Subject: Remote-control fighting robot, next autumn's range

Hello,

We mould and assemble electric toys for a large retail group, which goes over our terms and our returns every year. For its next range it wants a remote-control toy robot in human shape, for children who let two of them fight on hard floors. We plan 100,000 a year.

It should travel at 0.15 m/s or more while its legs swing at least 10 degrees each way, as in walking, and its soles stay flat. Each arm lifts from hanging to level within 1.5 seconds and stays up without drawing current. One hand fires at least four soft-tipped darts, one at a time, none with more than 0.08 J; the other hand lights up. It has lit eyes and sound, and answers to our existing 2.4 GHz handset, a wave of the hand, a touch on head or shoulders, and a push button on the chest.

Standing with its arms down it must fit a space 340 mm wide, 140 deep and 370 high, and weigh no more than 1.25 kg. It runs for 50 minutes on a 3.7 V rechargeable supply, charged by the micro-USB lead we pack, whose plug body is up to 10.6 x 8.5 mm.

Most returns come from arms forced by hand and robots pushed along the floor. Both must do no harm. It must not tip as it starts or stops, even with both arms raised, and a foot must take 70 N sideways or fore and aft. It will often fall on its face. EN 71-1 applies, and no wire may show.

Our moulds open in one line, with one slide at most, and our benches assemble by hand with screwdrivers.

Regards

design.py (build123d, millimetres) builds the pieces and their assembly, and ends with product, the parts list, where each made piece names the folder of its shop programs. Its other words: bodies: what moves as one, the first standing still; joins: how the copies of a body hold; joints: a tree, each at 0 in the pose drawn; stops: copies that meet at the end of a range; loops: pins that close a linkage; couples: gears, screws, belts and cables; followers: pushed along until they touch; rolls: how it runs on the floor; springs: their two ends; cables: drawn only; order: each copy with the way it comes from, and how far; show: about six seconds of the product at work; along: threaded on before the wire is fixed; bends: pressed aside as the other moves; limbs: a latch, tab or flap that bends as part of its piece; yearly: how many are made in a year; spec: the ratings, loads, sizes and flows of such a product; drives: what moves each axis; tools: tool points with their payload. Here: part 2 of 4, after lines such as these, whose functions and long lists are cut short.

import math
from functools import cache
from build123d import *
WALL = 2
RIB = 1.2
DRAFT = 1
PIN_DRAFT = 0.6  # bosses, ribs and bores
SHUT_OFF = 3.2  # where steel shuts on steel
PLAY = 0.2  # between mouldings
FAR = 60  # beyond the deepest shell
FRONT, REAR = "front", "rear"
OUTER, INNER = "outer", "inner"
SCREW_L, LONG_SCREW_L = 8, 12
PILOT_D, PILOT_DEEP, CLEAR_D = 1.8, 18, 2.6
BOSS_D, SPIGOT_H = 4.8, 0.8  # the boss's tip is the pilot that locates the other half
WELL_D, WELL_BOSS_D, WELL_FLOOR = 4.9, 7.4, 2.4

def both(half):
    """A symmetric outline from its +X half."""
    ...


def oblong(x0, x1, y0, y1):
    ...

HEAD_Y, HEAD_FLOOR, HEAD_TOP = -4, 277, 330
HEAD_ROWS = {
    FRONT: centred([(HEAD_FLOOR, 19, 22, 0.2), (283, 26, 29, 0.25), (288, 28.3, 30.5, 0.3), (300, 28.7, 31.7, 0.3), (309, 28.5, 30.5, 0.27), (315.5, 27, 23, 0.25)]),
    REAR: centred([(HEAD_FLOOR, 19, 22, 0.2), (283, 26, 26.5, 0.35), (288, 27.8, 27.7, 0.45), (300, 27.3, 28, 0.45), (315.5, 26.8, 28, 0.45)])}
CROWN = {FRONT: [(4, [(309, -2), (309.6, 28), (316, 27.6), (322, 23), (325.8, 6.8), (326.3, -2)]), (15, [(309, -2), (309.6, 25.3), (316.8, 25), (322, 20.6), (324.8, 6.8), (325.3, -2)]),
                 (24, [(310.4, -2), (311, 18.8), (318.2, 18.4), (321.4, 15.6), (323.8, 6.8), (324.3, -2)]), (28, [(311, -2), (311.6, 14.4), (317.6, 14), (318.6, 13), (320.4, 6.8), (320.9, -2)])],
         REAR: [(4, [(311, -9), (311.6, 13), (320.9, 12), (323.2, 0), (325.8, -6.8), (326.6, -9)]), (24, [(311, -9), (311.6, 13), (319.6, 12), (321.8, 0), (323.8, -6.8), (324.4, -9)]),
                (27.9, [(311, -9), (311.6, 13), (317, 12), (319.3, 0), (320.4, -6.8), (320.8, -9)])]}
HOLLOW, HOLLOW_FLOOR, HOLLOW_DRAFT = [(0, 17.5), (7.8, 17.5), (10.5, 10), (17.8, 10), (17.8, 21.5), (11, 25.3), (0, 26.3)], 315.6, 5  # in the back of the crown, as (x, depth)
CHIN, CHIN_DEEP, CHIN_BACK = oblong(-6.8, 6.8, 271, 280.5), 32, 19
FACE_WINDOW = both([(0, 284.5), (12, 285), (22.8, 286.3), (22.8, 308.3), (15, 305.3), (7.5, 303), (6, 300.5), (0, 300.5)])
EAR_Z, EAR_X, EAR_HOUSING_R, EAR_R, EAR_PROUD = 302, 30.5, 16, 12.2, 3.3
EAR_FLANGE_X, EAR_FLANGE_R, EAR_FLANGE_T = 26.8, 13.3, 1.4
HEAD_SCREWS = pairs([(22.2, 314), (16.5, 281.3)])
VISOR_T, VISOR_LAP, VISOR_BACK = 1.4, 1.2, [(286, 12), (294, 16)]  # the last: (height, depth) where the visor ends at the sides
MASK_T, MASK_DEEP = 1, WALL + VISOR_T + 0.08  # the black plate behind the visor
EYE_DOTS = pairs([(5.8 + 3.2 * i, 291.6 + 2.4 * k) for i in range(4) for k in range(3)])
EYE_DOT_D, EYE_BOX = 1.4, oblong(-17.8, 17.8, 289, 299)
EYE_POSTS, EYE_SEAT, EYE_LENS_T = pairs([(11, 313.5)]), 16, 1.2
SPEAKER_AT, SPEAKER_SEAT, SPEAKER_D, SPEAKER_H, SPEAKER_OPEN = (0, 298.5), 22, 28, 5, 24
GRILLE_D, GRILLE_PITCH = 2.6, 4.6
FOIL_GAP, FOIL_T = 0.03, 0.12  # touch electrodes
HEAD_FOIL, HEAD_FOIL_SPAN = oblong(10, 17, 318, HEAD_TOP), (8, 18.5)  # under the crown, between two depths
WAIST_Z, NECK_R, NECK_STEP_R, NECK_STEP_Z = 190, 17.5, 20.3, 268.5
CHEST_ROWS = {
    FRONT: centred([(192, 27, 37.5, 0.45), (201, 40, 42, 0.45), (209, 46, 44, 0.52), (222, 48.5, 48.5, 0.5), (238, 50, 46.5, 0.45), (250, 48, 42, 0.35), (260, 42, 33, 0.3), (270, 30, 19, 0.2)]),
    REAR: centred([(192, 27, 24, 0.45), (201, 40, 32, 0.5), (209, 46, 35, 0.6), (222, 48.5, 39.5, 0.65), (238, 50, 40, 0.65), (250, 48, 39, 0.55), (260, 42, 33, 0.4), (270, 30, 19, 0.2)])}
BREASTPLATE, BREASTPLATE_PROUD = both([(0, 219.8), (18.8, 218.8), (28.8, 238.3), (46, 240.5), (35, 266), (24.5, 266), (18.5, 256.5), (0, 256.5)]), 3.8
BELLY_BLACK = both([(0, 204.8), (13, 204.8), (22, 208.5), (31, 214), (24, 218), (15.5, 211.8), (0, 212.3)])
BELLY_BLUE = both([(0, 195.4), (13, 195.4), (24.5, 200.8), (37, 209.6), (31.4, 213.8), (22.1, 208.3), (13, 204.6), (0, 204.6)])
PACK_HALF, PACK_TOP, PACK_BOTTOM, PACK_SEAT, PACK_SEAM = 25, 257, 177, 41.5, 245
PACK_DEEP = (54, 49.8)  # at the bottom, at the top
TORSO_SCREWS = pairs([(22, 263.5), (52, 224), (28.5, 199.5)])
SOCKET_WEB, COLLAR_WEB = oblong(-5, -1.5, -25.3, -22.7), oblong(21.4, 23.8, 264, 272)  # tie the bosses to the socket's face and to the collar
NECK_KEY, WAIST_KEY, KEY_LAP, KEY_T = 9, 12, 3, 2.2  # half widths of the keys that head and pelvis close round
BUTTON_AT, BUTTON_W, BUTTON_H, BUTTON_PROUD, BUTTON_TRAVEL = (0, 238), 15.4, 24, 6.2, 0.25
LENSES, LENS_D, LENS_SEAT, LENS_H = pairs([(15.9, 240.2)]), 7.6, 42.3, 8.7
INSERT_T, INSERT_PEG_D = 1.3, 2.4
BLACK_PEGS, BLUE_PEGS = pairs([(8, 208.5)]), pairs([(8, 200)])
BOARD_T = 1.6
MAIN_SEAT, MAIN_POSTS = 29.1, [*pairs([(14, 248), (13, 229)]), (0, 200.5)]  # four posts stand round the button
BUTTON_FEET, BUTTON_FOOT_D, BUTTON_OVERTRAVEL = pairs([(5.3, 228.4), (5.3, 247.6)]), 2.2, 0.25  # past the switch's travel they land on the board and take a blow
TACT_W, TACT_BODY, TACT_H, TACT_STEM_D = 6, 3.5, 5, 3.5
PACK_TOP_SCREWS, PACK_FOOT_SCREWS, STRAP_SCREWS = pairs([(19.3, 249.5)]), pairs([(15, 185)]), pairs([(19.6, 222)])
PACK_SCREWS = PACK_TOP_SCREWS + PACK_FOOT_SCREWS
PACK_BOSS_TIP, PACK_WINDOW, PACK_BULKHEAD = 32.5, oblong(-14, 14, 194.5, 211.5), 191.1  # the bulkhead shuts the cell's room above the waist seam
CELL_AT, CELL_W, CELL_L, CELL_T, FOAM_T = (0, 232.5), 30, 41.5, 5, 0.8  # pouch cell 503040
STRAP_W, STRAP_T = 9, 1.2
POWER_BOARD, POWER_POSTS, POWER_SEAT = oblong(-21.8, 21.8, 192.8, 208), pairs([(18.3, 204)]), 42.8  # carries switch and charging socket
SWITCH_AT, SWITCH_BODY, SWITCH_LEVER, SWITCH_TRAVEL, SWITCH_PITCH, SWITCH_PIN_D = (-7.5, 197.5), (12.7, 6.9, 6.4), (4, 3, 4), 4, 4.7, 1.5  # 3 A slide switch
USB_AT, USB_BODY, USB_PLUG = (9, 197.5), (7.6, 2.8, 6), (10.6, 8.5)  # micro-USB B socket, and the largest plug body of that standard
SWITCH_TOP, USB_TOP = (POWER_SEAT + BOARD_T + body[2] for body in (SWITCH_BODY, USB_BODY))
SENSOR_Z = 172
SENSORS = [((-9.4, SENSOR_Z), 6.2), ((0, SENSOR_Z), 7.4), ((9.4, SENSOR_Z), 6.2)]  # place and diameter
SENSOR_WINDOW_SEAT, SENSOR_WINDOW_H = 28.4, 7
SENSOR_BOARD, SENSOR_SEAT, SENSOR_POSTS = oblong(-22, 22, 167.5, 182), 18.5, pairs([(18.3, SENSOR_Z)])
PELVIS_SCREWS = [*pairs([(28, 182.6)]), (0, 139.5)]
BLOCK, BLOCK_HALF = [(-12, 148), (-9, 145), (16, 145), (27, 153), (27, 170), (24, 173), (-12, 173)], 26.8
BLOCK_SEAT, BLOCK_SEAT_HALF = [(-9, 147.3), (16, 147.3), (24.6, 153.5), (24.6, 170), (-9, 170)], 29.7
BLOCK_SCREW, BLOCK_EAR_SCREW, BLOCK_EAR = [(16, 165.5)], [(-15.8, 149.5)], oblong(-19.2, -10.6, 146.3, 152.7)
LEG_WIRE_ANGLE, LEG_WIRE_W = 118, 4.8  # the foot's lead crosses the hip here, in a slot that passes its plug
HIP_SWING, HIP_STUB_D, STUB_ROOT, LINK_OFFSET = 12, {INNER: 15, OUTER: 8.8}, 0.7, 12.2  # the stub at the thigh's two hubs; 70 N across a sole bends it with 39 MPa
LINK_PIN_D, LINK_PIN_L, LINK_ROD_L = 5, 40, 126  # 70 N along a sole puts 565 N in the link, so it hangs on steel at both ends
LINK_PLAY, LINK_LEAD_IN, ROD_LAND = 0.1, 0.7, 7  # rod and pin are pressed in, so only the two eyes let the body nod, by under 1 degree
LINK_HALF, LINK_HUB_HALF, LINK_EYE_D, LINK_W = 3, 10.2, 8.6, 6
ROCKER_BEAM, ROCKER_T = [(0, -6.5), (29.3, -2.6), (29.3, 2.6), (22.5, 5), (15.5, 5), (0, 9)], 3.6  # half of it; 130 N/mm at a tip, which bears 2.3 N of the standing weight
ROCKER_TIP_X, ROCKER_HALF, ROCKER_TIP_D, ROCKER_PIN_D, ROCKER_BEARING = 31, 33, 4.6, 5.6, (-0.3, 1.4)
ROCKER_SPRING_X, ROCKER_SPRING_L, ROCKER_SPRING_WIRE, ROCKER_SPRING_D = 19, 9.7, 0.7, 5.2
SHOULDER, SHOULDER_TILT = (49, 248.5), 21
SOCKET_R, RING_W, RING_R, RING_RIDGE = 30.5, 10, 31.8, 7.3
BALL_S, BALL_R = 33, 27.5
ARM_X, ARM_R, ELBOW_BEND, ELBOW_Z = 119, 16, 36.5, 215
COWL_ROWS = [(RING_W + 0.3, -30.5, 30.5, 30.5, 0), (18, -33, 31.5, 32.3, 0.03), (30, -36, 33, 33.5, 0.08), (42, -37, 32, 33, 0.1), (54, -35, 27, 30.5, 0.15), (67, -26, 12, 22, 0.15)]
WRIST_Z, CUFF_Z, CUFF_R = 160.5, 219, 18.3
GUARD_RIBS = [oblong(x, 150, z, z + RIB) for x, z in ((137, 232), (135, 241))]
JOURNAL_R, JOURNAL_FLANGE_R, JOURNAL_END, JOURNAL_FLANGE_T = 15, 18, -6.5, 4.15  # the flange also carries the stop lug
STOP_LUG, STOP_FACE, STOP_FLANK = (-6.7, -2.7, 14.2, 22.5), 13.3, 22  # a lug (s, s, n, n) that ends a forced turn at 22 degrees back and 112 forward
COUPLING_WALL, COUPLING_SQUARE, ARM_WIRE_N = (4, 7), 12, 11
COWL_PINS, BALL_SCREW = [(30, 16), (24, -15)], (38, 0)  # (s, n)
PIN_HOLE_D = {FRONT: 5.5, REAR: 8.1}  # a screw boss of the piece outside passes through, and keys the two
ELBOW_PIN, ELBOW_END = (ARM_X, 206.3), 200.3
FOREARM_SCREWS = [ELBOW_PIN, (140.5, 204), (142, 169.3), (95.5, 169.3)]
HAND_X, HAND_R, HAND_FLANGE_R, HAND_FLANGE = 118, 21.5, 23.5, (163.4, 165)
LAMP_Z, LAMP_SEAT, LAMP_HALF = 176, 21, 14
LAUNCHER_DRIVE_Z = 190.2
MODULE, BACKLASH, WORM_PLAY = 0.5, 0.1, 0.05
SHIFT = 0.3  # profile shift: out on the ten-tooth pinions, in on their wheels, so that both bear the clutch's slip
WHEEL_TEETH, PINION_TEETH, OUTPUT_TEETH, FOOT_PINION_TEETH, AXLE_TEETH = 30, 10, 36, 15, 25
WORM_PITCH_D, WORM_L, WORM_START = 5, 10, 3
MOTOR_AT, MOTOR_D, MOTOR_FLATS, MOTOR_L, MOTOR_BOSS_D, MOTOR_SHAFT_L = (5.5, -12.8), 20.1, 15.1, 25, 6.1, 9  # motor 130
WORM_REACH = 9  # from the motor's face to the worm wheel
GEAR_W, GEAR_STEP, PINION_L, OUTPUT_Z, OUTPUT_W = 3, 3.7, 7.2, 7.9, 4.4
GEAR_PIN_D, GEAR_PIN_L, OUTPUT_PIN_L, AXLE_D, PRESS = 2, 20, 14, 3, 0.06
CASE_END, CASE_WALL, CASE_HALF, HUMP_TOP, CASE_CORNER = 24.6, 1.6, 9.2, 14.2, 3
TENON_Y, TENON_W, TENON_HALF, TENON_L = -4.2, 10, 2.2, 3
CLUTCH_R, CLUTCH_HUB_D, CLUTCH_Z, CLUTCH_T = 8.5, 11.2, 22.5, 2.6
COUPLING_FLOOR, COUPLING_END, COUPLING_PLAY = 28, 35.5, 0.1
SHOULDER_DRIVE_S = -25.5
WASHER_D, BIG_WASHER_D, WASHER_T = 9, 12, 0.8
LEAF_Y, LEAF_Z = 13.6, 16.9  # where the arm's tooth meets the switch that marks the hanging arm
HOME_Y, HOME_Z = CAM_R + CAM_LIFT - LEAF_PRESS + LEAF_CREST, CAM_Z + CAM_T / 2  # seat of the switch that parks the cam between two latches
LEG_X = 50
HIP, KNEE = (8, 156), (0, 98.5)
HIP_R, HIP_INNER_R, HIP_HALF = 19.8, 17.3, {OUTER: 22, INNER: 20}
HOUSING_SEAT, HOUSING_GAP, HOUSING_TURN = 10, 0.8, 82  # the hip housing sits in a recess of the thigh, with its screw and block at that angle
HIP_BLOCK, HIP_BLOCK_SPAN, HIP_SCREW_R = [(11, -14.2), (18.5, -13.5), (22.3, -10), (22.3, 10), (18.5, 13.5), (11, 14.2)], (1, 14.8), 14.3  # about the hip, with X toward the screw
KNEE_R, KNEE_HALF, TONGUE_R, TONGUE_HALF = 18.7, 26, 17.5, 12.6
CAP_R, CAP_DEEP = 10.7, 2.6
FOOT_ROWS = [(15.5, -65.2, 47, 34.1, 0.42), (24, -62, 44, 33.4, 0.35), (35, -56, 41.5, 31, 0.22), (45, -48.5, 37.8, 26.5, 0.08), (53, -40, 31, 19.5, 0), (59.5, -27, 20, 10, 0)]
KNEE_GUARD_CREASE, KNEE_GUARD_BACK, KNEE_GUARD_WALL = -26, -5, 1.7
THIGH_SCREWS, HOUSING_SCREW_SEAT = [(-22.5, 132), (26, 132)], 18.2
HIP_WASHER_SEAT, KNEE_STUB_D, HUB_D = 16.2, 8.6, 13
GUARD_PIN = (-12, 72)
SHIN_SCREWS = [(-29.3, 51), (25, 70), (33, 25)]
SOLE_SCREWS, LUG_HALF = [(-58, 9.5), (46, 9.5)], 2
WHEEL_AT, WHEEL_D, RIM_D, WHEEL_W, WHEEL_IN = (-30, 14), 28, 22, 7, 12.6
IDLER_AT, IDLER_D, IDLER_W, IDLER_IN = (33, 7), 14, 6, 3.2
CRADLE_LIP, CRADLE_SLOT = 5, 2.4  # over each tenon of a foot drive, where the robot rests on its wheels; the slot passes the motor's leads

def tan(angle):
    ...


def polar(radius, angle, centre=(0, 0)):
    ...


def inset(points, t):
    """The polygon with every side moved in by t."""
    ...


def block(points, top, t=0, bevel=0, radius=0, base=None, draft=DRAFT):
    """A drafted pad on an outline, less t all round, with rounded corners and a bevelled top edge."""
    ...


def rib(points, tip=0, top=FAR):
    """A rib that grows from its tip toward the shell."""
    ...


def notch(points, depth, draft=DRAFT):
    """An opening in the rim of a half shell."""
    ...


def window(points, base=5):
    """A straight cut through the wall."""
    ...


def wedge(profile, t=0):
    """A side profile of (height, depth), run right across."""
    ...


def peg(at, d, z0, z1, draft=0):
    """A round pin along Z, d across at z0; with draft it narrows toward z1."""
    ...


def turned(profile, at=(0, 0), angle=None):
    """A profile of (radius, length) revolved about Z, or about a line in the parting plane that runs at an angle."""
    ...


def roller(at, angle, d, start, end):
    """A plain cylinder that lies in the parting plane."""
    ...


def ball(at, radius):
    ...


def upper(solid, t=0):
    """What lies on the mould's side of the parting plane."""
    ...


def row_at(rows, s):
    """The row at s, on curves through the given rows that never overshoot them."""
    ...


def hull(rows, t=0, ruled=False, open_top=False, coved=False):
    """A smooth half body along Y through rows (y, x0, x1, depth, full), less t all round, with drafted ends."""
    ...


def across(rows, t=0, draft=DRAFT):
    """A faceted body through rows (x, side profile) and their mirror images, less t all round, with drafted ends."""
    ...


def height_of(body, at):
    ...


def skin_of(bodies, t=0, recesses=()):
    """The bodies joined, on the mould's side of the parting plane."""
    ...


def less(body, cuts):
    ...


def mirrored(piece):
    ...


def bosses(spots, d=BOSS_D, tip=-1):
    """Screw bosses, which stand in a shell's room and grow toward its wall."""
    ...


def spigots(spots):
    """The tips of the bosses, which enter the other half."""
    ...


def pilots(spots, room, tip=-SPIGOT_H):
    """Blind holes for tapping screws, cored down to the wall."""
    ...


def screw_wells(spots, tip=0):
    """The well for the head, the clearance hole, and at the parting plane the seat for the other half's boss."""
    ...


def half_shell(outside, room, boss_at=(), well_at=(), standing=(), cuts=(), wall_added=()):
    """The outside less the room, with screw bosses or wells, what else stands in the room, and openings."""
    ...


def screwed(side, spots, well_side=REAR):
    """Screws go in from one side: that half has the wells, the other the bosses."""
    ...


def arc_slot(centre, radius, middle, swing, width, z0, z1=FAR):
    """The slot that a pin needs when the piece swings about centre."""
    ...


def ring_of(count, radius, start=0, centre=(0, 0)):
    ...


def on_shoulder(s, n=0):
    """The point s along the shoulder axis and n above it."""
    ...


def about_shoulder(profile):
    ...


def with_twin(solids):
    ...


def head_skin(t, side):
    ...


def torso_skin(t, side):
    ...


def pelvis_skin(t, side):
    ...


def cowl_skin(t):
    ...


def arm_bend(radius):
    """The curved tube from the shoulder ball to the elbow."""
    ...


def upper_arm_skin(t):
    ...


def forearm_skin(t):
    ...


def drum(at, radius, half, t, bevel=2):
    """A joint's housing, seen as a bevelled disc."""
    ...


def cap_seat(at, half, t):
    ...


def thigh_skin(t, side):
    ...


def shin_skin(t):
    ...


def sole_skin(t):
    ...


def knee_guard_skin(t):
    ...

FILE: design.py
# ================================================================ head
def head_openings(side):
    key_deep = NECK_KEY + (HEAD_Y if side == FRONT else -HEAD_Y) + 0.1
    ears = [roller((0, EAR_Z), angle, 2 * EAR_R + PLAY, EAR_FLANGE_X + 0.1, EAR_X + 3) for angle in (0, 180)]
    under_chin = [notch(oblong(-10, 10, HEAD_FLOOR - 10, HEAD_FLOOR + 0.1), CHIN_BACK)] if side == FRONT else []
    return [notch(oblong(-NECK_KEY - PLAY, NECK_KEY + PLAY, HEAD_FLOOR - 2, HEAD_FLOOR + 3.5), key_deep), *ears, *under_chin]


def ear_stops():
    return with_twin([rib(oblong(EAR_FLANGE_X - 0.2 - RIB, EAR_FLANGE_X - 0.2, EAR_Z - 3, EAR_Z + 3), EAR_R - 3.5, 18)])


def face_opening():
    return rib(FACE_WINDOW, 14)


def make_head_front():
    room = head_skin(WALL, FRONT)
    with BuildPart() as head:
        add(half_shell(head_skin(0, FRONT), room, boss_at=HEAD_SCREWS, standing=[*ear_stops(), *bosses(EYE_POSTS, tip=EYE_SEAT)], cuts=head_openings(FRONT)))
        add([face_opening(), *pilots(EYE_POSTS, room, EYE_SEAT)], mode=Mode.SUBTRACT)
    return head.part


def make_head_rear():
    seat = turned([(SPEAKER_OPEN / 2, SPEAKER_SEAT), (SPEAKER_D / 2 + 0.1, SPEAKER_SEAT), (SPEAKER_D / 2 + 0.1, SPEAKER_SEAT - 2), (SPEAKER_D / 2 + 1.3, SPEAKER_SEAT - 2),
                   (SPEAKER_D / 2 + 1.6, 40), (SPEAKER_OPEN / 2 - 0.3, 40)], SPEAKER_AT)
    web = rib(oblong(-5.5, 5.5, SPEAKER_AT[1] + SPEAKER_D / 2 + 0.25, HOLLOW_FLOOR), SPEAKER_SEAT - 2)  # joins the seat to the floor of the hollow
    grille = [SPEAKER_AT, *ring_of(6, GRILLE_PITCH, 0, SPEAKER_AT), *ring_of(12, 2 * GRILLE_PITCH, 15, SPEAKER_AT)]
    with BuildPart() as head:
        add(half_shell(head_skin(0, REAR), head_skin(WALL, REAR), well_at=HEAD_SCREWS, standing=[*ear_stops(), seat, web], cuts=head_openings(REAR)))
        add([peg(at, GRILLE_D, SPEAKER_SEAT, FAR) for at in grille], mode=Mode.SUBTRACT)
    return head.part


def layer(rows, outer, inner, outline):
    """A thin skin that follows a hull, between two depths under its face, within an outline."""
    with BuildPart() as skin:
        add(hull(rows, outer))
        add(outline, mode=Mode.INTERSECT)
        add(hull(rows, inner), mode=Mode.SUBTRACT)
    return skin.part


def visor_outline():
    return block([(p.X if abs(p.X) < EAR_FLANGE_X - 5 else math.copysign(EAR_X, p.X), p.Y) for p in inset(FACE_WINDOW, -VISOR_LAP - 0.3)], FAR, base=2, draft=PIN_DRAFT)


def behind_visor():
    return wedge([(HEAD_FLOOR - 20, -5), (HEAD_FLOOR - 20, VISOR_BACK[0][1]), *VISOR_BACK, (HEAD_TOP + 20, VISOR_BACK[1][1]), (HEAD_TOP + 20, -5)])


def face_pane(outer, inner):
    with BuildPart() as pane:
        add(layer(HEAD_ROWS[FRONT], outer, inner, visor_outline()))
        add(behind_visor(), mode=Mode.SUBTRACT)
    return pane.part


def make_visor():
    """A smooth smoked pane: it looks black until the eyes light behind it."""
    return face_pane(WALL + 0.08, WALL + VISOR_T)


def make_eye_mask():
    """Hides the inside of the head, and passes the dots of the eyes."""
    with BuildPart() as mask:
        add(face_pane(MASK_DEEP, MASK_DEEP + MASK_T))
        add([peg(at, EYE_DOT_D + PLAY, EYE_SEAT, FAR) for at in EYE_DOTS], mode=Mode.SUBTRACT)
    return mask.part


def make_ear_cap():
    top, hollow = EAR_X + EAR_PROUD - EAR_FLANGE_X, EAR_R - 1.6
    with BuildPart() as cap:
        with BuildSketch(Plane.XZ):
            with BuildLine():
                Polyline((0, top - 2.6), (hollow - 1, top - 2.9), (hollow, top - 3.4), (hollow + 0.1, 0), (EAR_FLANGE_R, 0), (EAR_FLANGE_R, EAR_FLANGE_T), (EAR_R, EAR_FLANGE_T), (EAR_R - 0.1, top - 2))
                ThreePointArc((EAR_R - 0.1, top - 2), (EAR_R - 1.5, top - 0.3), (8.2, top - 0.3))
                Polyline((8.2, top - 0.3), (7, top - 1.4), (5.5, top - 1.4))
                TangentArc((0, top - 0.1), (5.5, top - 1.4), tangent=(1, 0))
                Line((0, top - 0.1), (0, top - 2.6))
            make_face()
        revolve(axis=Axis.Z)
    return cap.part


def eye_skin(t):
    return hull(HEAD_ROWS[FRONT], MASK_DEEP + MASK_T + PLAY + t) & block(EYE_BOX, FAR, t, radius=2.4, base=EYE_SEAT - EYE_LENS_T - t)


def make_eye_lens():
    """A red light box over the LEDs, whose pins carry the light through the mask."""
    face = hull(HEAD_ROWS[FRONT], MASK_DEEP + 0.4)
    with BuildPart() as lens:
        add(eye_skin(0))
        add([block(oblong(x - 3, x + 3, EYE_BOX[2][1] - 1, y + 3), EYE_SEAT, base=EYE_SEAT - EYE_LENS_T) for x, y in EYE_POSTS])
        add([peg(at, EYE_DOT_D, height_of(face, at) - MASK_T - 0.7, height_of(face, at)) for at in EYE_DOTS])
        add(eye_skin(EYE_LENS_T), mode=Mode.SUBTRACT)
        with Locations(*EYE_POSTS):
            Cylinder(CLEAR_D / 2, FAR, mode=Mode.SUBTRACT)
    return lens.part


def make_head_foil():
    with BuildPart() as foil:
        add(across(CROWN[FRONT], WALL + FOIL_GAP))
        add(block(HEAD_FOIL, HEAD_FOIL_SPAN[1], base=HEAD_FOIL_SPAN[0], draft=0), mode=Mode.INTERSECT)
        add(across(CROWN[FRONT], WALL + FOIL_GAP + FOIL_T), mode=Mode.SUBTRACT)
    return foil.part


# ================================================================ torso
def tee(half, root, neck, way):
    """A key with two ears, which the head or the pelvis closes round."""
    outline = both([(half, root), (half, neck), (half + KEY_LAP, neck), (half + KEY_LAP, neck + way * KEY_T)])
    return block(outline, half, draft=PIN_DRAFT)


def torso_openings():
    journals = with_twin([roller(SHOULDER, SHOULDER_TILT, 2 * (JOURNAL_R + PLAY), -4, 3)])
    return [*journals, notch(oblong(WALL - NECK_KEY, NECK_KEY - WALL, HEAD_FLOOR - 5, HEAD_FLOOR + 7), NECK_KEY - WALL, SHUT_OFF),
            notch(oblong(WALL - WAIST_KEY, WAIST_KEY - WALL, WAIST_Z - 7, WAIST_Z + 4), WAIST_KEY - WALL, SHUT_OFF)]


def tenon_socket(at, angle, thick=2 * TENON_HALF, seat=CASE_END + 0.1, deep=8):
    """A hollow post that takes a gearbox's tenon or a board's tongue, and its mouth."""
    mouth = oblong(-thick / 2 - 0.1, thick / 2 + 0.1, -TENON_W / 2 - 0.1, TENON_W / 2 + 0.1)
    place = Pos(*at) * Rot(Z=angle)
    return place * rib([(p.X, p.Y) for p in inset(mouth, -RIB)], seat), place * block(mouth, seat + deep, base=seat - 0.5, draft=PIN_DRAFT)


def torso_half(side, standing, cuts):
    keys = [tee(NECK_KEY, HEAD_FLOOR - 1.5, HEAD_FLOOR + WALL + 0.25, 1), tee(WAIST_KEY, WAIST_Z + 1, WAIST_Z - PLAY - WALL - 0.25, -1)]
    post, mouth = tenon_socket(on_shoulder(SHOULDER_DRIVE_S, TENON_Y), SHOULDER_TILT, deep=30)
    reach = (STOP_FACE, STOP_FACE + 6.5) if side == FRONT else (-STOP_FACE - 4, -STOP_FACE)
    arm_stop = rib([on_shoulder(s, n) for s, n in oblong(STOP_LUG[0] - PLAY, -1, *reach)], STOP_FACE)
    webs, room = [rib([on_shoulder(s, n) for s, n in SOCKET_WEB], 1), rib(COLLAR_WEB, 1)], torso_skin(WALL, side)
    return half_shell(torso_skin(0, side), room, **screwed(side, TORSO_SCREWS), wall_added=keys,
                      standing=[*with_twin([post, arm_stop, *webs]), *standing], cuts=[*torso_openings(), *with_twin([mouth & room]), *cuts])


def oval(grow, base, top=FAR, draft=0):
    """The chest button's outline, grown all round."""
    with BuildPart() as pad:
        with BuildSketch(Plane((*BUTTON_AT, base))):
            SlotOverall(BUTTON_H + 2 * grow, BUTTON_W + 2 * grow, rotation=90)
        extrude(amount=top - base, taper=draft)
    return pad.part


def make_torso_front():
    room = torso_skin(WALL, FRONT)
    with BuildPart() as torso:
        add(torso_half(FRONT, [*bosses(MAIN_POSTS, tip=MAIN_SEAT), *bosses(LENSES, LENS_D + 2.4, LENS_SEAT)], pilots(MAIN_POSTS, room, MAIN_SEAT)))
        add(oval(PLAY, 35), mode=Mode.SUBTRACT)
        add([peg(at, LENS_D + 0.1, LENS_SEAT - 0.5, FAR, PIN_DRAFT) for at in LENSES] + [peg(at, INSERT_PEG_D + 0.1, 35, FAR) for at in BLACK_PEGS + BLUE_PEGS], mode=Mode.SUBTRACT)
    return torso.part


def pack_pilots(spots):
    return [peg(at, PILOT_D + 0.1, PACK_BOSS_TIP - 0.1, POWER_SEAT + 1, PIN_DRAFT) for at in spots]


def make_torso_rear():
    spots = PACK_TOP_SCREWS + STRAP_SCREWS + POWER_POSTS
    with BuildPart() as torso:
        add(torso_half(REAR, bosses(spots, tip=PACK_BOSS_TIP), [window(PACK_WINDOW, PACK_BOSS_TIP)]))
        add([peg(at, BOSS_D, PACK_SEAT - 1, POWER_SEAT) for at in POWER_POSTS])
        add(pack_pilots(spots), mode=Mode.SUBTRACT)
    return torso.part

def make_chest_button():
    rows, stem_end, inside = CHEST_ROWS[FRONT], MAIN_SEAT + TACT_H, WALL - BREASTPLATE_PROUD
    with BuildPart() as button:
        add(layer(rows, -BUTTON_PROUD, inside + 1.7, oval(0, 35, draft=DRAFT)))
        add(layer(rows, inside + 0.4, inside + 1.7, oval(1.1, 30) - oval(-1, 29)))  # the flange floats behind the wall, so the switch is never held down
        add(less(hull(rows, 1.6 - BUTTON_PROUD) & oval(-1.5, 30, draft=DRAFT), [peg(BUTTON_AT, TACT_STEM_D, stem_end, FAR, -PIN_DRAFT)]), mode=Mode.SUBTRACT)
        add(peg(BUTTON_AT, TACT_STEM_D, stem_end, 48, -PIN_DRAFT))
        add([peg(at, BUTTON_FOOT_D, MAIN_SEAT + BUTTON_TRAVEL + BUTTON_OVERTRAVEL, height_of(hull(rows, inside + 1), at), -PIN_DRAFT) for at in BUTTON_FEET])
    return button.part


def domed_plug(at, d, base, top, wall=0):
    """A round plug with a low dome; with wall, the hollow in it."""
    r, foot, crown = d / 2 - wall, base - wall, top - wall
    shoulder = (r - (crown - foot) * tan(PIN_DRAFT), crown - 0.5 * r)
    with BuildPart() as plug:
        with BuildSketch(Plane.XZ):
            with BuildLine():
                Polyline((0, crown), (0, foot), (r, foot), shoulder)
                TangentArc((0, crown), shoulder, tangent=(1, 0))
            make_face()
        revolve(axis=Axis.Z)
    return plug.part.moved(Pos(*at))


def make_chest_lens():
    with BuildPart() as lens:
        add(peg((0, 0), LENS_D + 1.4, -1.2, 0))
        add(domed_plug((0, 0), LENS_D, 0, LENS_H))
        add(domed_plug((0, 0), LENS_D, -0.5, LENS_H, 1.3), mode=Mode.SUBTRACT)
    return lens.part


def belly_insert(outline, pegs):
    rows = CHEST_ROWS[FRONT]
    with BuildPart() as band:
        add(hull(rows, -0.1 - INSERT_T))
        add(hull(rows, -0.9 - INSERT_T) & window(oblong(-12, 12, WAIST_Z + 4, 220), 14))  # raised middle
        add(window(outline, 15), mode=Mode.INTERSECT)
        add(hull(rows, -0.1), mode=Mode.SUBTRACT)
        for x, y in pegs:
            face = row_at(rows, y)[3]
            add(peg((x, y), INSERT_PEG_D, face - 3, face + 0.7))
    return band.part


def make_upper_belly_insert():
    with BuildPart() as band:
        add(belly_insert(BELLY_BLACK, BLACK_PEGS))
    return band.part


def make_lower_belly_insert():
    with BuildPart() as band:
        add(belly_insert(BELLY_BLUE, BLUE_PEGS))
    return band.part


def pack_skin(t):
    low, high = PACK_DEEP
    back = wedge([(PACK_BOTTOM - 9, 30), (PACK_BOTTOM - 9, low - 11), (PACK_BOTTOM + 2, low), (PACK_TOP - 3, high), (PACK_TOP + 9, high - 10), (PACK_TOP + 9, 30)], t)
    side = PACK_HALF - t
    edges = Solid.extrude(Face(Wire.make_polygon([(x, 0, z) for x, z in both([(side + 4, 30), (side + 4, high - 6 - t), (side - 5.5, low + 1 - t)])])), (0, 300, 0))
    return block(oblong(-PACK_HALF, PACK_HALF, PACK_BOTTOM, PACK_TOP), FAR, t + 0.4, radius=5, base=PACK_SEAT - t / 4) & back & edges


def around(at, size, grow=0):
    return oblong(at[0] - size[0] / 2 - grow, at[0] + size[0] / 2 + grow, at[1] - size[1] / 2 - grow, at[1] + size[1] / 2 + grow)


def plug_dish(grow=0):
    """Lets the charging plug's body down to the socket."""
    return rib(around(USB_AT, USB_PLUG, PLAY + grow), USB_TOP - grow)


def make_backpack():
    bulkhead = rib(oblong(-FAR, FAR, PACK_BULKHEAD, PACK_BULKHEAD + RIB), PACK_SEAT)
    with BuildPart() as pack:
        add(pack_skin(0))
        add(less(pack_skin(WALL), [*bosses(PACK_SCREWS, WELL_BOSS_D, PACK_SEAT - 1), bulkhead, plug_dish(1.4)]), mode=Mode.SUBTRACT)
        add([plug_dish(), window(around(USB_AT, USB_BODY, PLAY), POWER_SEAT)], mode=Mode.SUBTRACT)
        add(window(around(SWITCH_AT, (SWITCH_LEVER[0] + SWITCH_TRAVEL, SWITCH_LEVER[1]), 0.4), POWER_SEAT), mode=Mode.SUBTRACT)
        add(screw_wells(PACK_SCREWS, PACK_SEAT), mode=Mode.SUBTRACT)
        add(window(oblong(-FAR, FAR, PACK_SEAM - 0.4, PACK_SEAM + 0.4), PACK_DEEP[1] - 1.5) - pack_skin(0.4), mode=Mode.SUBTRACT)  # panel line
    return pack.part


def make_cell_strap():
    half, high, end = CELL_W / 2 + 0.5, FOAM_T + CELL_T + 0.5, STRAP_SCREWS[0][0] + 2.6
    with BuildPart() as strap:
        with BuildSketch(Plane.XZ):
            Polygon(*both([(0, high), (half - 0.2, high), (half, 0), (end, 0), (end, STRAP_T), (half + STRAP_T, STRAP_T), (half + STRAP_T - 0.2, high + STRAP_T), (0, high + STRAP_T)]), align=None)
        extrude(amount=STRAP_W / 2, both=True)
        with Locations(*((x, 0) for x, _ in STRAP_SCREWS)):
            Cylinder(CLEAR_D / 2, 10, mode=Mode.SUBTRACT)
    return strap.part


# ================================================================ pelvis
def pelvis_openings(side):
    back = max(y for y, _ in BLOCK_SEAT) if side == REAR else -min(y for y, _ in BLOCK_SEAT)
    low, high = min(z for _, z in BLOCK_SEAT), max(z for _, z in BLOCK_SEAT)
    corner = BLOCK_SEAT[1:3] if side == REAR else [(back, low), (back, low + 0.1)]
    seat = Solid.extrude(Face(Wire.make_polygon([(BLOCK_HALF - 1, z, d) for z, d in ((low - 0.3, -2), *((z - 0.05, y + 0.15) for y, z in corner), (high + 0.05, back + 0.15), (high + 0.3, -2))])), (6, 0, 0))
    return [notch(oblong(-WAIST_KEY - PLAY, WAIST_KEY + PLAY, WAIST_Z - 4, WAIST_Z + 2), WAIST_KEY + 0.1), *with_twin([seat])]


def make_pelvis_front():
    room = pelvis_skin(WALL, FRONT)
    with BuildPart() as cover:
        add(half_shell(pelvis_skin(0, FRONT), room, boss_at=PELVIS_SCREWS, standing=bosses(SENSOR_POSTS, tip=SENSOR_SEAT), cuts=pelvis_openings(FRONT)))
        add([*pilots(SENSOR_POSTS, room, SENSOR_SEAT), *(peg(at, d + 0.1, SENSOR_WINDOW_SEAT, FAR) for at, d in SENSORS)], mode=Mode.SUBTRACT)
    return cover.part


def make_pelvis_rear():
    with BuildPart() as cover:
        add(half_shell(pelvis_skin(0, REAR), pelvis_skin(WALL, REAR), well_at=PELVIS_SCREWS, standing=bosses(PACK_FOOT_SCREWS, tip=PACK_BOSS_TIP), cuts=pelvis_openings(REAR)))
        add(pack_pilots(PACK_FOOT_SCREWS), mode=Mode.SUBTRACT)
    return cover.part


def make_sensor_window():
    base, top = SENSOR_WINDOW_SEAT, SENSOR_WINDOW_SEAT + SENSOR_WINDOW_H
    with BuildPart() as strip:
        add(block(around((0, SENSOR_Z), (27.5, 9)), base + 1.2, base=base, radius=3))
        add([domed_plug(at, d, base + 1.2, top + (0.6 if not at[0] else 0)) for at, d in SENSORS])
        add([domed_plug(at, d, base, top + (0.6 if not at[0] else 0), 1.1) for at, d in SENSORS], mode=Mode.SUBTRACT)
    return strip.part


LINK_TOP, LINK_FOOT = (HIP[0] + LINK_OFFSET, HIP[1]), (KNEE[0] + LINK_OFFSET, KNEE[1])
ROCKER_Y, ROCKER_SHELF = HIP[0] - LINK_OFFSET, ROCKER_BEAM[3][1]
ROCKER_AT, LEG_WIRE_AT = (ROCKER_Y, HIP[1]), polar(LINK_OFFSET, LEG_WIRE_ANGLE, HIP)
HIP_STUB_END = LEG_X + HIP_WASHER_SEAT + PLAY


def block_skin(t):
    return skin_of([block(BLOCK, BLOCK_HALF, t, draft=PIN_DRAFT), block(BLOCK_SEAT, BLOCK_SEAT_HALF, t, base=BLOCK_HALF - 1 - t, draft=0)], t)


def block_openings():
    return [roller(ROCKER_AT, 0, ROCKER_PIN_D + PLAY, -12, ROCKER_BEARING[1] - ROCKER_Y + 1)]


def lead_notch():
    """Open at the top and the end, so that the foot's lead is laid in with its plug on."""
    y, z = LEG_WIRE_AT
    return rib(oblong(y - LEG_WIRE_W / 2, y + LEG_WIRE_W / 2, z - LEG_WIRE_W / 2, 180), BLOCK_HALF - 10)


def pelvis_block(wells):
    root, tip, face, inside = HIP_STUB_D[INNER] / 2, HIP_STUB_D[OUTER] / 2, BLOCK_SEAT_HALF, 12
    bearing = rib(oblong(*ROCKER_BEARING, 140, HIP[1] + 5.5), -1)
    (y, z), land = LINK_TOP, face - ROD_LAND
    footing = [peg(HIP, 2 * root - 0.9, inside, FAR, -PIN_DRAFT), rib(oblong(HIP[0] - 0.7, HIP[0] + 0.7, 140, 180), inside),  # the stub runs on inside, on webs
               peg(LINK_TOP, LINK_PIN_D + 3.6, land, FAR, -PIN_DRAFT), rib([(HIP[0], z - 1.5), (y - 2, z - 1.5), (y - 2, 140), (30, 140), (30, z + 2), (HIP[0], z + 2)], land)]
    stub = [(0, face - 0.5), (root + STUB_ROOT, face - 0.5), (root + STUB_ROOT, face), (root, face + STUB_ROOT), (root - 0.08, face + 7), (tip + 0.06, HIP_STUB_END - 6), (tip, HIP_STUB_END - 0.4), (tip - 0.4, HIP_STUB_END), (0, HIP_STUB_END)]
    coring = [(0, inside - 1), (root - 2.4, inside - 1), (root - 2.7, face + 7), (tip - 2.1, HIP_STUB_END - 11), (0, HIP_STUB_END - 11)]
    with BuildPart() as half:
        add(half_shell(block_skin(0), block_skin(WALL), **screwed(wells, BLOCK_SCREW, True), wall_added=[block(BLOCK_EAR, WELL_FLOOR, radius=2)], standing=[bearing, *footing], cuts=block_openings()))
        add(turned(stub, HIP))
        if wells:
            add(screw_wells(BLOCK_EAR_SCREW), mode=Mode.SUBTRACT)
        else:
            add([peg(BLOCK_EAR_SCREW[0], BOSS_D + 0.2, 1, SCREW_L, PIN_DRAFT), *spigots(BLOCK_EAR_SCREW)])
            add(peg(BLOCK_EAR_SCREW[0], PILOT_D + 0.1, -1, SCREW_L - 1, PIN_DRAFT), mode=Mode.SUBTRACT)
        add([turned(coring, HIP), peg(LINK_TOP, LINK_PIN_D - PRESS, land - 1, FAR), peg(HIP, PILOT_D + 0.1, HIP_STUB_END + 0.1, HIP_STUB_END - 9, PIN_DRAFT), lead_notch(),
             window(around((ROCKER_Y, HIP[1] + 0.6), (ROCKER_TIP_D + 0.6, 12.6)), BLOCK_HALF - 3)], mode=Mode.SUBTRACT)
    return half.part


def make_left_pelvis_block():
    with BuildPart() as half:
        add(pelvis_block(False))
    return half.part


def make_right_pelvis_block():
    with BuildPart() as half:
        add(mirrored(pelvis_block(True)))
    return half.part


def make_rocker():
    """A see-saw between the thighs: as one leg swings forward the other swings back."""
    r, pin, (bearing, end) = ROCKER_TIP_D / 2, ROCKER_PIN_D / 2, (ROCKER_Y - y for y in ROCKER_BEARING)
    front, collar = ROCKER_Y - BLOCK[0][0], pin + 1
    barrel = [(0, 26), (r - 0.4, 26), (r, ROCKER_TIP_X - 0.4), (r, ROCKER_TIP_X + 0.4), (r - 0.5, ROCKER_HALF), (0, ROCKER_HALF)]
    spring_peg = [(0, ROCKER_SHELF - 1), (ROCKER_SPRING_D / 2 - ROCKER_SPRING_WIRE - 0.15, ROCKER_SHELF - 1), (ROCKER_SPRING_D / 2 - ROCKER_SPRING_WIRE - 0.35, ROCKER_SHELF + 2.5), (0, ROCKER_SHELF + 3)]
    with BuildPart() as rocker:
        with BuildSketch():
            Polygon(*both(ROCKER_BEAM), align=None)
        extrude(amount=ROCKER_T / 2, both=True, taper=PIN_DRAFT)
        add([turned(barrel, angle=angle) for angle in (0, 180)])
        add(turned([(0, end - 0.5), (pin - 0.3, end - 0.5), (pin, end - 0.2), (pin, bearing + PLAY), (collar, bearing + PLAY), (collar + 0.1, 0), (collar, front - WALL - PLAY), (pin, front - WALL - PLAY), (pin, front - 0.3), (pin - 0.3, front), (0, front)]))
        for x in (-ROCKER_SPRING_X, ROCKER_SPRING_X):
            with Locations((x, ROCKER_SHELF - 0.8)):
                Box(ROCKER_SPRING_D + 0.6, 1.6, ROCKER_SPRING_D)
            add(turned(spring_peg, (x, 0), 90))
        add([peg((0, 0), 2.6, 0, z, -PIN_DRAFT) for z in (end - 1, front + 1)], mode=Mode.SUBTRACT)  # cored from both ends
    return rocker.part


# ================================================================ arms
COWL_SCREWS = [on_shoulder(s, n) for s, n in COWL_PINS]
ARM_SCREWS = [on_shoulder(*BALL_SCREW), polar(ELBOW_BEND + 5, 30, (ARM_X - ELBOW_BEND, ELBOW_Z))]


def cowl_openings():
    return [ball(on_shoulder(BALL_S), BALL_R + 0.3), arm_bend(ARM_R + 0.4), roller(SHOULDER, SHOULDER_TILT, 2 * JOURNAL_R + 0.4, 0, 14)]


@cache
def cowl(side):
    """Its bosses run through the shoulder ball, so the cowl turns with the arm."""
    room, boss = cowl_skin(WALL), BOSS_D if side == FRONT else WELL_BOSS_D
    with BuildPart() as half:
        add(cowl_skin(0))
        add([less(body, bosses(COWL_SCREWS, boss)) for body in (room, cowl_openings()[0])] + cowl_openings()[2:], mode=Mode.SUBTRACT)
        add(less(cowl_openings()[1], bosses(COWL_SCREWS, boss + 0.5)), mode=Mode.SUBTRACT)
        if side == FRONT:
            add(spigots(COWL_SCREWS))
        add(pilots(COWL_SCREWS, room) if side == FRONT else screw_wells(COWL_SCREWS), mode=Mode.SUBTRACT)
    return half.part


@cache
def cowl_foil():
    rows = [(s, -top, -bottom, depth, full) for s, bottom, top, depth, full in COWL_ROWS]
    return (Pos(*SHOULDER) * Rot(Z=SHOULDER_TILT - 90)) * layer(rows, FOIL_GAP, FOIL_GAP + FOIL_T, window(oblong(-29, -23, 34, 48)))


def upper_arm_openings():
    half = (COUPLING_SQUARE + COUPLING_PLAY) / 2
    square = [on_shoulder(s, n) for s, n in oblong(0, 12, -half, half)]
    wires = [roller(on_shoulder(0, ARM_WIRE_N), SHOULDER_TILT, 4, 0, 12), roller(on_shoulder(BALL_S + 6), SHOULDER_TILT + 90, 3, 20, 30), roller((ARM_X, 204), 180, 4, 10, 20)]
    return [block(square, half, base=-2, draft=0), *wires]


@cache
def upper_arm(side):
    inner, flange = JOURNAL_END + JOURNAL_FLANGE_T, JOURNAL_FLANGE_R
    collar = about_shoulder([(JOURNAL_R - 1, JOURNAL_END), (flange, JOURNAL_END + 0.2), (flange, inner - 0.1), (JOURNAL_R - 1, inner)])
    trip = SHOULDER_DRIVE_S + LEAF_Z  # this tooth presses the leaf switch when the arm hangs
    tooth = Plane((*on_shoulder(0, JOURNAL_R - 1.9), 0), x_dir=(*polar(1, SHOULDER_TILT), 0), z_dir=(*polar(1, SHOULDER_TILT + 90), 0)).location * Solid.extrude(
        Face(Wire.make_polygon([(JOURNAL_END + 0.5, 0), (trip, 0), (trip, -0.8), (JOURNAL_END + 0.5, -3.5)])), (0, 0, 1.4))
    flank = Plane((*SHOULDER, 0), z_dir=(*polar(math.sin(math.radians(STOP_FLANK)), SHOULDER_TILT + 90), math.cos(math.radians(STOP_FLANK)))).offset(STOP_FACE)
    lug = block([on_shoulder(s, n) for s, n in oblong(*STOP_LUG)], 10).split(flank, keep=Keep.BOTTOM)
    socket = rib([on_shoulder(s, n) for s, n in oblong(*COUPLING_WALL, -20, 20)], -1, 20)
    with BuildPart() as half:
        add(half_shell(upper_arm_skin(0), upper_arm_skin(WALL), **screwed(side, ARM_SCREWS), standing=[socket], wall_added=[upper(collar)], cuts=upper_arm_openings()))
        add([tooth, lug])
        add([peg(at, PIN_HOLE_D[side], 5, FAR) for at in (*COWL_SCREWS, ELBOW_PIN)], mode=Mode.SUBTRACT)
    return half.part


def forearm_openings():
    return [roller((ARM_X, 0), 90, 2 * ARM_R + 0.3, ELBOW_Z - 4.5, ELBOW_Z), arm_bend(ARM_R + 0.15) & block(oblong(90, 145, ELBOW_Z - 1, 226), FAR, base=-FAR, draft=0),
            roller((HAND_X, 0), 90, 2 * HAND_R + 0.3, WRIST_Z - 2, HAND_FLANGE[0] + 0.5), notch(oblong(HAND_X, HAND_X + HAND_FLANGE_R + 0.3, WRIST_Z - 2, HAND_FLANGE[0] + 0.5), 2.15),
            notch(oblong(ARM_X + 10, ARM_X + 19, ELBOW_Z - 5, ELBOW_Z + 8), 9.8)]


@cache
def forearm(side, launcher):
    """The right one has sockets for the launcher's gearbox and a pad for the cam's switch, the left one for the lamp board."""
    post, mouth = (tenon_socket((HAND_X - TENON_Y, LAUNCHER_DRIVE_Z), 90, deep=4) if launcher else tenon_socket((HAND_X, LAMP_Z), 90, BOARD_T, LAMP_SEAT, 6))
    low, high = HAND_FLANGE
    groove = [rib(oblong(HAND_X - 12, HAND_X + 12, z0, z1), 15) - roller((HAND_X, 0), 90, 2 * (HAND_R - 0.6), z0 - 1, z1 + 1) for z0, z1 in ((WRIST_Z + 1.5, low - 0.25), (high + 0.25, high + 1.85))]  # for the hand's flange
    pad = [rib(oblong(HAND_X - 15.5, HAND_X - 8.5, HOME_Z - 1.2, HOME_Z + 1.2), HOME_Y)] if launcher and side == REAR else []
    with BuildPart() as half:
        add(half_shell(forearm_skin(0), forearm_skin(WALL), **screwed(side, FOREARM_SCREWS), standing=[post, *(rib(outline, -1) for outline in GUARD_RIBS), *groove, *pad], cuts=[mouth, *forearm_openings()]))
    return half.part


def make_left_cowl_front():
    return cowl(FRONT)


def make_left_cowl_rear():
    return mirrored(cowl(REAR))


def make_right_cowl_front():
    return mirrored(cowl(FRONT))


def make_right_cowl_rear():
    return cowl(REAR)


def make_left_upper_arm_front():
    return upper_arm(FRONT)


def make_left_upper_arm_rear():
    return mirrored(upper_arm(REAR))


def make_right_upper_arm_front():
    return mirrored(upper_arm(FRONT))


def make_right_upper_arm_rear():
    return upper_arm(REAR)


def make_left_forearm_front():
    return forearm(FRONT, False)


def make_left_forearm_rear():
    return mirrored(forearm(REAR, False))


def make_right_forearm_front():
    return mirrored(forearm(FRONT, True))


def make_right_forearm_rear():
    return forearm(REAR, True)


def make_shoulder_ring():
    seat, hole, land = RING_R - 3.25, STOP_LUG[3] + 1.2, COWL_ROWS[0][0] - 0.04  # the land is glued to the cowl's end
    with BuildPart() as ring:
        with BuildSketch(Plane.XZ) as profile:
            with BuildLine():
                ThreePointArc((SOCKET_R - 0.3, 0.3), (SOCKET_R + 0.1, 4.2), (RING_R, RING_RIDGE))
                Polyline((RING_R, RING_RIDGE), (RING_R - 0.2, 8.6), (SOCKET_R, RING_W), (seat + 1.6, RING_W), (seat + 1.4, land), (seat + 0.05, land),
                         (seat - 0.1, 2.1), (hole, 2.1), (hole, 0.3), (SOCKET_R - 0.3, 0.3))
            make_face()
            fillet(profile.vertices().sort_by_distance((seat, 2.1))[0], 1)
        revolve(axis=Axis.Z)
    return ring.part


# ================================================================ legs
HIP_SCREW = [polar(HIP_SCREW_R, HOUSING_TURN, HIP)]


def thigh_openings():
    """The link shows at the back of the knee; the wires leave at its foot."""
    return [notch(oblong(LINK_FOOT[0] - 2.5, 42, KNEE[1] - 9, 115), TONGUE_HALF - WALL - 0.05), notch(oblong(-4, 4, 78, 86), 2.5)]


@cache
def thigh(side):
    wall_top = HIP_WASHER_SEAT if side == OUTER else HIP_HALF[INNER]
    knee_bore, hip_bore = KNEE_STUB_D + 2 * (TONGUE_HALF + 1) * tan(PIN_DRAFT) + PLAY, HIP_STUB_D[side] + PLAY
    hubs = [peg(KNEE, HUB_D, -1, TONGUE_HALF, -PIN_DRAFT), peg(HIP, HIP_STUB_D[side] + 3.4, wall_top - 5, wall_top, -PIN_DRAFT)]
    bores = [peg(KNEE, knee_bore, TONGUE_HALF + 0.1, -1, -PIN_DRAFT), peg(HIP, hip_bore, wall_top + 0.1, wall_top - 6, -PIN_DRAFT),
             arc_slot(KNEE, LINK_OFFSET, 0, HIP_SWING + 1, LINK_PIN_D + 1, TONGUE_HALF - WALL - 1, TONGUE_HALF + 1)]
    if side == INNER:
        bores.append(peg(HIP, hip_bore + 2 * STUB_ROOT, wall_top + 0.1, wall_top - STUB_ROOT - 0.2, 45))
    else:  # two ribs hold the link's top eye in line with the rod while the leg is pushed on
        y, z, eye = *LINK_TOP, LINK_EYE_D / 2 + 0.35
        hubs += [rib(oblong(y - eye - 1.5, y - eye, z - 1.5, z + 1.5), 0.3, wall_top - 1), rib(oblong(y + eye, y + eye + 6, z - 1.2, z + 1.2), 0.3)]
        hubs += bosses(HIP_SCREW, tip=HOUSING_SCREW_SEAT - SCREW_L - 2)
        bores.append(peg(HIP_SCREW[0], PILOT_D + 0.1, wall_top + 0.1, HOUSING_SCREW_SEAT - SCREW_L - 0.8, PIN_DRAFT))
    with BuildPart() as half:
        add(half_shell(thigh_skin(0, side), thigh_skin(WALL, side), **screwed(side, THIGH_SCREWS, INNER), standing=hubs, cuts=thigh_openings()))
        add(bores, mode=Mode.SUBTRACT)
        if side == INNER:  # the link's rod ends the swing in its slot; the rocker's tip works in the oval hole
            inside = wall_top - WALL - 1
            add([arc_slot(HIP, LINK_OFFSET, 0, HIP_SWING - 0.5, LINK_PIN_D + PLAY, inside), block(around(ROCKER_AT, (ROCKER_TIP_D + 0.7, ROCKER_TIP_D + PLAY)), FAR, radius=ROCKER_TIP_D / 2, base=inside, draft=0),
                 arc_slot(HIP, LINK_OFFSET, LEG_WIRE_ANGLE, HIP_SWING - 4, LEG_WIRE_W, inside)], mode=Mode.SUBTRACT)
    return half.part


def housing_room(t=0):
    return turned([(0, 0), (HIP_INNER_R + 0.4 + t, 0), (HIP_INNER_R + 0.3 + t, HOUSING_SEAT), (HIP_INNER_R + 0.15 + t, HIP_HALF[OUTER] - WALL - 1), (HIP_INNER_R - 0.9 + t, HIP_HALF[OUTER] - WALL + t), (0, HIP_HALF[OUTER] - WALL + t)])


def make_hip_housing():
    """The drum outside each hip, with its top block. It sits on a pilot of the thigh, and its screw holds it."""
    top, (low, high), screw = HIP_HALF[OUTER], HIP_BLOCK_SPAN, (HIP_SCREW_R, 0)
    thigh_drum = peg((0, 0), 2 * (HIP_R + PLAY), -1, high - WALL, PIN_DRAFT)  # the block reaches in over it
    with BuildPart() as housing:
        add(drum((0, 0), HIP_R + 0.1, top, 0).split(Plane.XY.offset(HOUSING_SEAT), keep=Keep.TOP))
        add(block(HIP_BLOCK, high, bevel=1, base=HOUSING_SEAT))
        add(block(HIP_BLOCK, 2 * HOUSING_SEAT - low, base=HOUSING_SEAT).mirror(Plane.XY.offset(HOUSING_SEAT)) - thigh_drum)
        add([thigh_drum & block(HIP_BLOCK, FAR, WALL, base=HOUSING_SEAT), cap_seat((0, 0), top, 0)], mode=Mode.SUBTRACT)
        add(less(housing_room(), [cap_seat((0, 0), top, WALL), *bosses([screw], WELL_BOSS_D, HIP_WASHER_SEAT)]), mode=Mode.SUBTRACT)
        add([peg((0, 0), BIG_WASHER_D + 1, HIP_WASHER_SEAT, FAR), *screw_wells([screw], HOUSING_SCREW_SEAT - WELL_FLOOR)], mode=Mode.SUBTRACT)
    return housing.part


def shin_openings():
    y, z = WHEEL_AT
    front, back = foot_drive_ends()
    link_way = notch(oblong(LINK_FOOT[0], KNEE[0] + KNEE_R + 0.35, KNEE[1] + 2.85, KNEE[1] + 10), LINK_HALF + 0.8, SHUT_OFF)
    return [peg(KNEE, 2 * KNEE_R + 3.2, -2, TONGUE_HALF + 0.4, SHUT_OFF), knee_guard_skin(-0.15), link_way,
            notch(oblong(front - 0.9, back + 0.9, z - 2, z + 6), CASE_HALF + 0.6, SHUT_OFF),
            notch(oblong(y - WHEEL_D / 2 - 1.8, y + WHEEL_D / 2 + 2.1, z - 2.5, z + 6.4), WHEEL_IN + WHEEL_W + 1.5, SHUT_OFF)]


def foot_drive_ends():
    middle = WHEEL_AT[0] + SECOND_GEAR[0]
    return middle - CASE_END, middle + CASE_END


@cache
def shin(side):
    room, floor = shin_skin(WALL), FOOT_ROWS[0][0]
    front, back = foot_drive_ends()
    tenon_z, lead_z = (WHEEL_AT[1] + SECOND_GEAR[1] - y for y in (TENON_Y, MOTOR_AT[1]))
    cradle_top = tenon_z + TENON_W / 2 + CRADLE_LIP
    lead_slot = notch(oblong(back - 1, back + 4, lead_z - CRADLE_SLOT / 2, cradle_top + 1), CRADLE_SLOT / 2)
    cradles = [rib(oblong(y0, y1, floor, cradle_top), -1) for y0, y1 in ((front - 1.9, front - 0.4), (back + 0.4, back + 1.9))]
    mouths = [notch(oblong(y0, y1, tenon_z - TENON_W / 2 - 0.1, tenon_z + TENON_W / 2 + 0.1), TENON_HALF + 0.05) for y0, y1 in ((front - 4, front + 1), (back - 1, back + 4))]
    pivots = [peg(KNEE, KNEE_STUB_D, -1, FAR, -PIN_DRAFT), *bosses([GUARD_PIN])]
    mouth = TONGUE_HALF + 0.5
    pin_seat = [*bosses([LINK_FOOT], LINK_PIN_D + 3.2, mouth), rib(oblong(LINK_FOOT[0], KNEE[0] + KNEE_R, KNEE[1] - 2, KNEE[1] + 2), mouth)]
    pin_bore = [peg(LINK_FOOT, LINK_PIN_D + (-PRESS if side == INNER else 0.03), mouth - 0.1, LINK_PIN_L / 2 + PLAY), peg(LINK_FOOT, LINK_PIN_D + 1, mouth - 0.1, mouth + 0.6, 45)]
    spots = [KNEE, *SHIN_SCREWS]
    knee_slot, guard, *underside = shin_openings()
    with BuildPart() as half:
        add(shin_skin(0))
        add(less(room, [*bosses(SHIN_SCREWS, WELL_BOSS_D if side == INNER else BOSS_D), *pivots, *pin_seat, *cradles]), mode=Mode.SUBTRACT)
        add(less(knee_slot, pivots), mode=Mode.SUBTRACT)
        add(less(guard, pivots[1:2]), mode=Mode.SUBTRACT)
        add([block(oblong(y - 3.6, y + (4.5 if y < 0 else 2.6), z - 4, floor + 1), LUG_HALF) for y, z in SOLE_SCREWS])  # lugs that the sole's screws clamp
        if side == OUTER:
            add(spigots(spots))
        add([*(pilots(spots, room) if side == OUTER else screw_wells(spots)), *pilots([GUARD_PIN], room, 0), *pin_bore, *underside, *mouths, lead_slot,
             *(peg(at, CLEAR_D, -1, LUG_HALF + 1) for at in SOLE_SCREWS)], mode=Mode.SUBTRACT)
    return half.part


def sole_openings():
    return [notch(oblong(WHEEL_AT[0] - 11.8, WHEEL_AT[0] + 11.8, -2, 5.8), WHEEL_IN + WHEEL_W + 1, SHUT_OFF), notch(oblong(IDLER_AT[0] - 7.9, IDLER_AT[0] + 7.9, -2, 5.4), IDLER_IN + IDLER_W + PLAY, SHUT_OFF)]

@cache
def sole(side):
    room, tip = sole_skin(WALL), IDLER_IN + IDLER_W + PLAY
    with BuildPart() as half:
        add(sole_skin(0))
        add(less(room, [*bosses(SOLE_SCREWS, WELL_BOSS_D if side == INNER else BOSS_D, LUG_HALF), *bosses([IDLER_AT], 8.2, tip)]), mode=Mode.SUBTRACT)
        add(screw_wells(SOLE_SCREWS, LUG_HALF) if side == INNER else pilots(SOLE_SCREWS, room, LUG_HALF), mode=Mode.SUBTRACT)
        add([*sole_openings(), peg(IDLER_AT, AXLE_D + 0.35, tip - 0.1, height_of(room, IDLER_AT) - 1, PIN_DRAFT)], mode=Mode.SUBTRACT)
    return half.part


@cache
def knee_guard():
    with BuildPart() as half:
        add(knee_guard_skin(0))
        add([knee_guard_skin(KNEE_GUARD_WALL), peg(GUARD_PIN, BOSS_D + 0.5, 5, FAR)], mode=Mode.SUBTRACT)
    return half.part


def make_left_thigh_outer():
    return thigh(OUTER)


def make_left_thigh_inner():
    return mirrored(thigh(INNER))


def make_right_thigh_outer():
    return mirrored(thigh(OUTER))


def make_right_thigh_inner():
    return thigh(INNER)


def make_left_shin_outer():
    return shin(OUTER)


def make_left_shin_inner():
    return mirrored(shin(INNER))


def make_right_shin_outer():
    return mirrored(shin(OUTER))


def make_right_shin_inner():
    return shin(INNER)


def make_left_sole_outer():
    return sole(OUTER)


def make_left_sole_inner():
    return mirrored(sole(INNER))


def make_right_sole_outer():
    return mirrored(sole(OUTER))


def make_right_sole_inner():
    return sole(INNER)


def make_knee_guard_left_half():
    return knee_guard()


def make_knee_guard_right_half():
    return mirrored(knee_guard())


def make_thigh_link():
    length = math.dist(LINK_TOP, LINK_FOOT)
    with BuildPart() as link:
        with BuildSketch():
            Rectangle(length, LINK_W, align=(Align.MIN, Align.CENTER))
            with Locations((0, 0), (length, 0)):
                Circle(LINK_EYE_D / 2)
        extrude(amount=LINK_HALF, both=True, taper=PIN_DRAFT)
        with BuildSketch(Plane.XY.offset(LINK_HALF), Plane.XY.offset(-LINK_HALF)):
            with Locations((length / 2, 0)):
                SlotOverall(length - LINK_EYE_D - 2, LINK_W - 3.2)
        extrude(amount=LINK_HALF - 1, both=True, mode=Mode.SUBTRACT)  # cored to an H section
        add([peg((length, 0), LINK_EYE_D - 0.3, 0, end, PIN_DRAFT) for end in (LINK_HUB_HALF, -LINK_HUB_HALF)])  # this hub keeps it in the middle of the knee
        add([peg((x, 0), LINK_PIN_D + LINK_PLAY, 0, end, -PIN_DRAFT) for x in (0, length) for end in (LINK_HUB_HALF + 1, -LINK_HUB_HALF - 1)], mode=Mode.SUBTRACT)
        add([peg((0, 0), LINK_PIN_D, way * (LINK_HALF - LINK_LEAD_IN), way * (LINK_HALF + 0.1), -45) for way in (1, -1)], mode=Mode.SUBTRACT)
    return link.part


def make_joint_cap():
    r = CAP_R - PLAY
    with BuildPart() as cap:
        with BuildSketch(Plane.XZ):
            with BuildLine():
                Polyline((0, CAP_DEEP - 1), (r - 1.3, CAP_DEEP - 1.3), (r - 1.2, 0), (r - 0.3, 0), (r, 0.3), (r, CAP_DEEP))
                TangentArc((0, CAP_DEEP + 0.6), (r, CAP_DEEP), tangent=(1, 0))
                Line((0, CAP_DEEP + 0.6), (0, CAP_DEEP - 1))
            make_face()
        revolve(axis=Axis.Z)
    return cap.part


# ================================================================ gearboxes: a worm and two spur stages at the shoulders and launcher, a worm and one stage in the feet
def centres(teeth_a, teeth_b):
    return MODULE * (teeth_a + teeth_b) / 2


def bearing_to(a, b):
    return math.degrees(math.atan2(b[1] - a[1], b[0] - a[0]))


FIRST_GEAR = (MOTOR_AT[0] + WORM_REACH, MOTOR_AT[1] + (WORM_PITCH_D + MODULE * WHEEL_TEETH) / 2 - SHIFT * MODULE + WORM_PLAY)
SPAN, NEAR_LEG, FAR_LEG = math.hypot(*FIRST_GEAR), centres(PINION_TEETH, OUTPUT_TEETH), centres(PINION_TEETH, WHEEL_TEETH)
SECOND_GEAR = polar(NEAR_LEG, bearing_to((0, 0), FIRST_GEAR) + math.degrees(math.acos((SPAN**2 + NEAR_LEG**2 - FAR_LEG**2) / (2 * SPAN * NEAR_LEG))))
LEAD = math.pi * MODULE
HUB_FOOT = -GEAR_W / 2 - GEAR_STEP
CLUTCH_FACE = CLUTCH_Z + CLUTCH_T
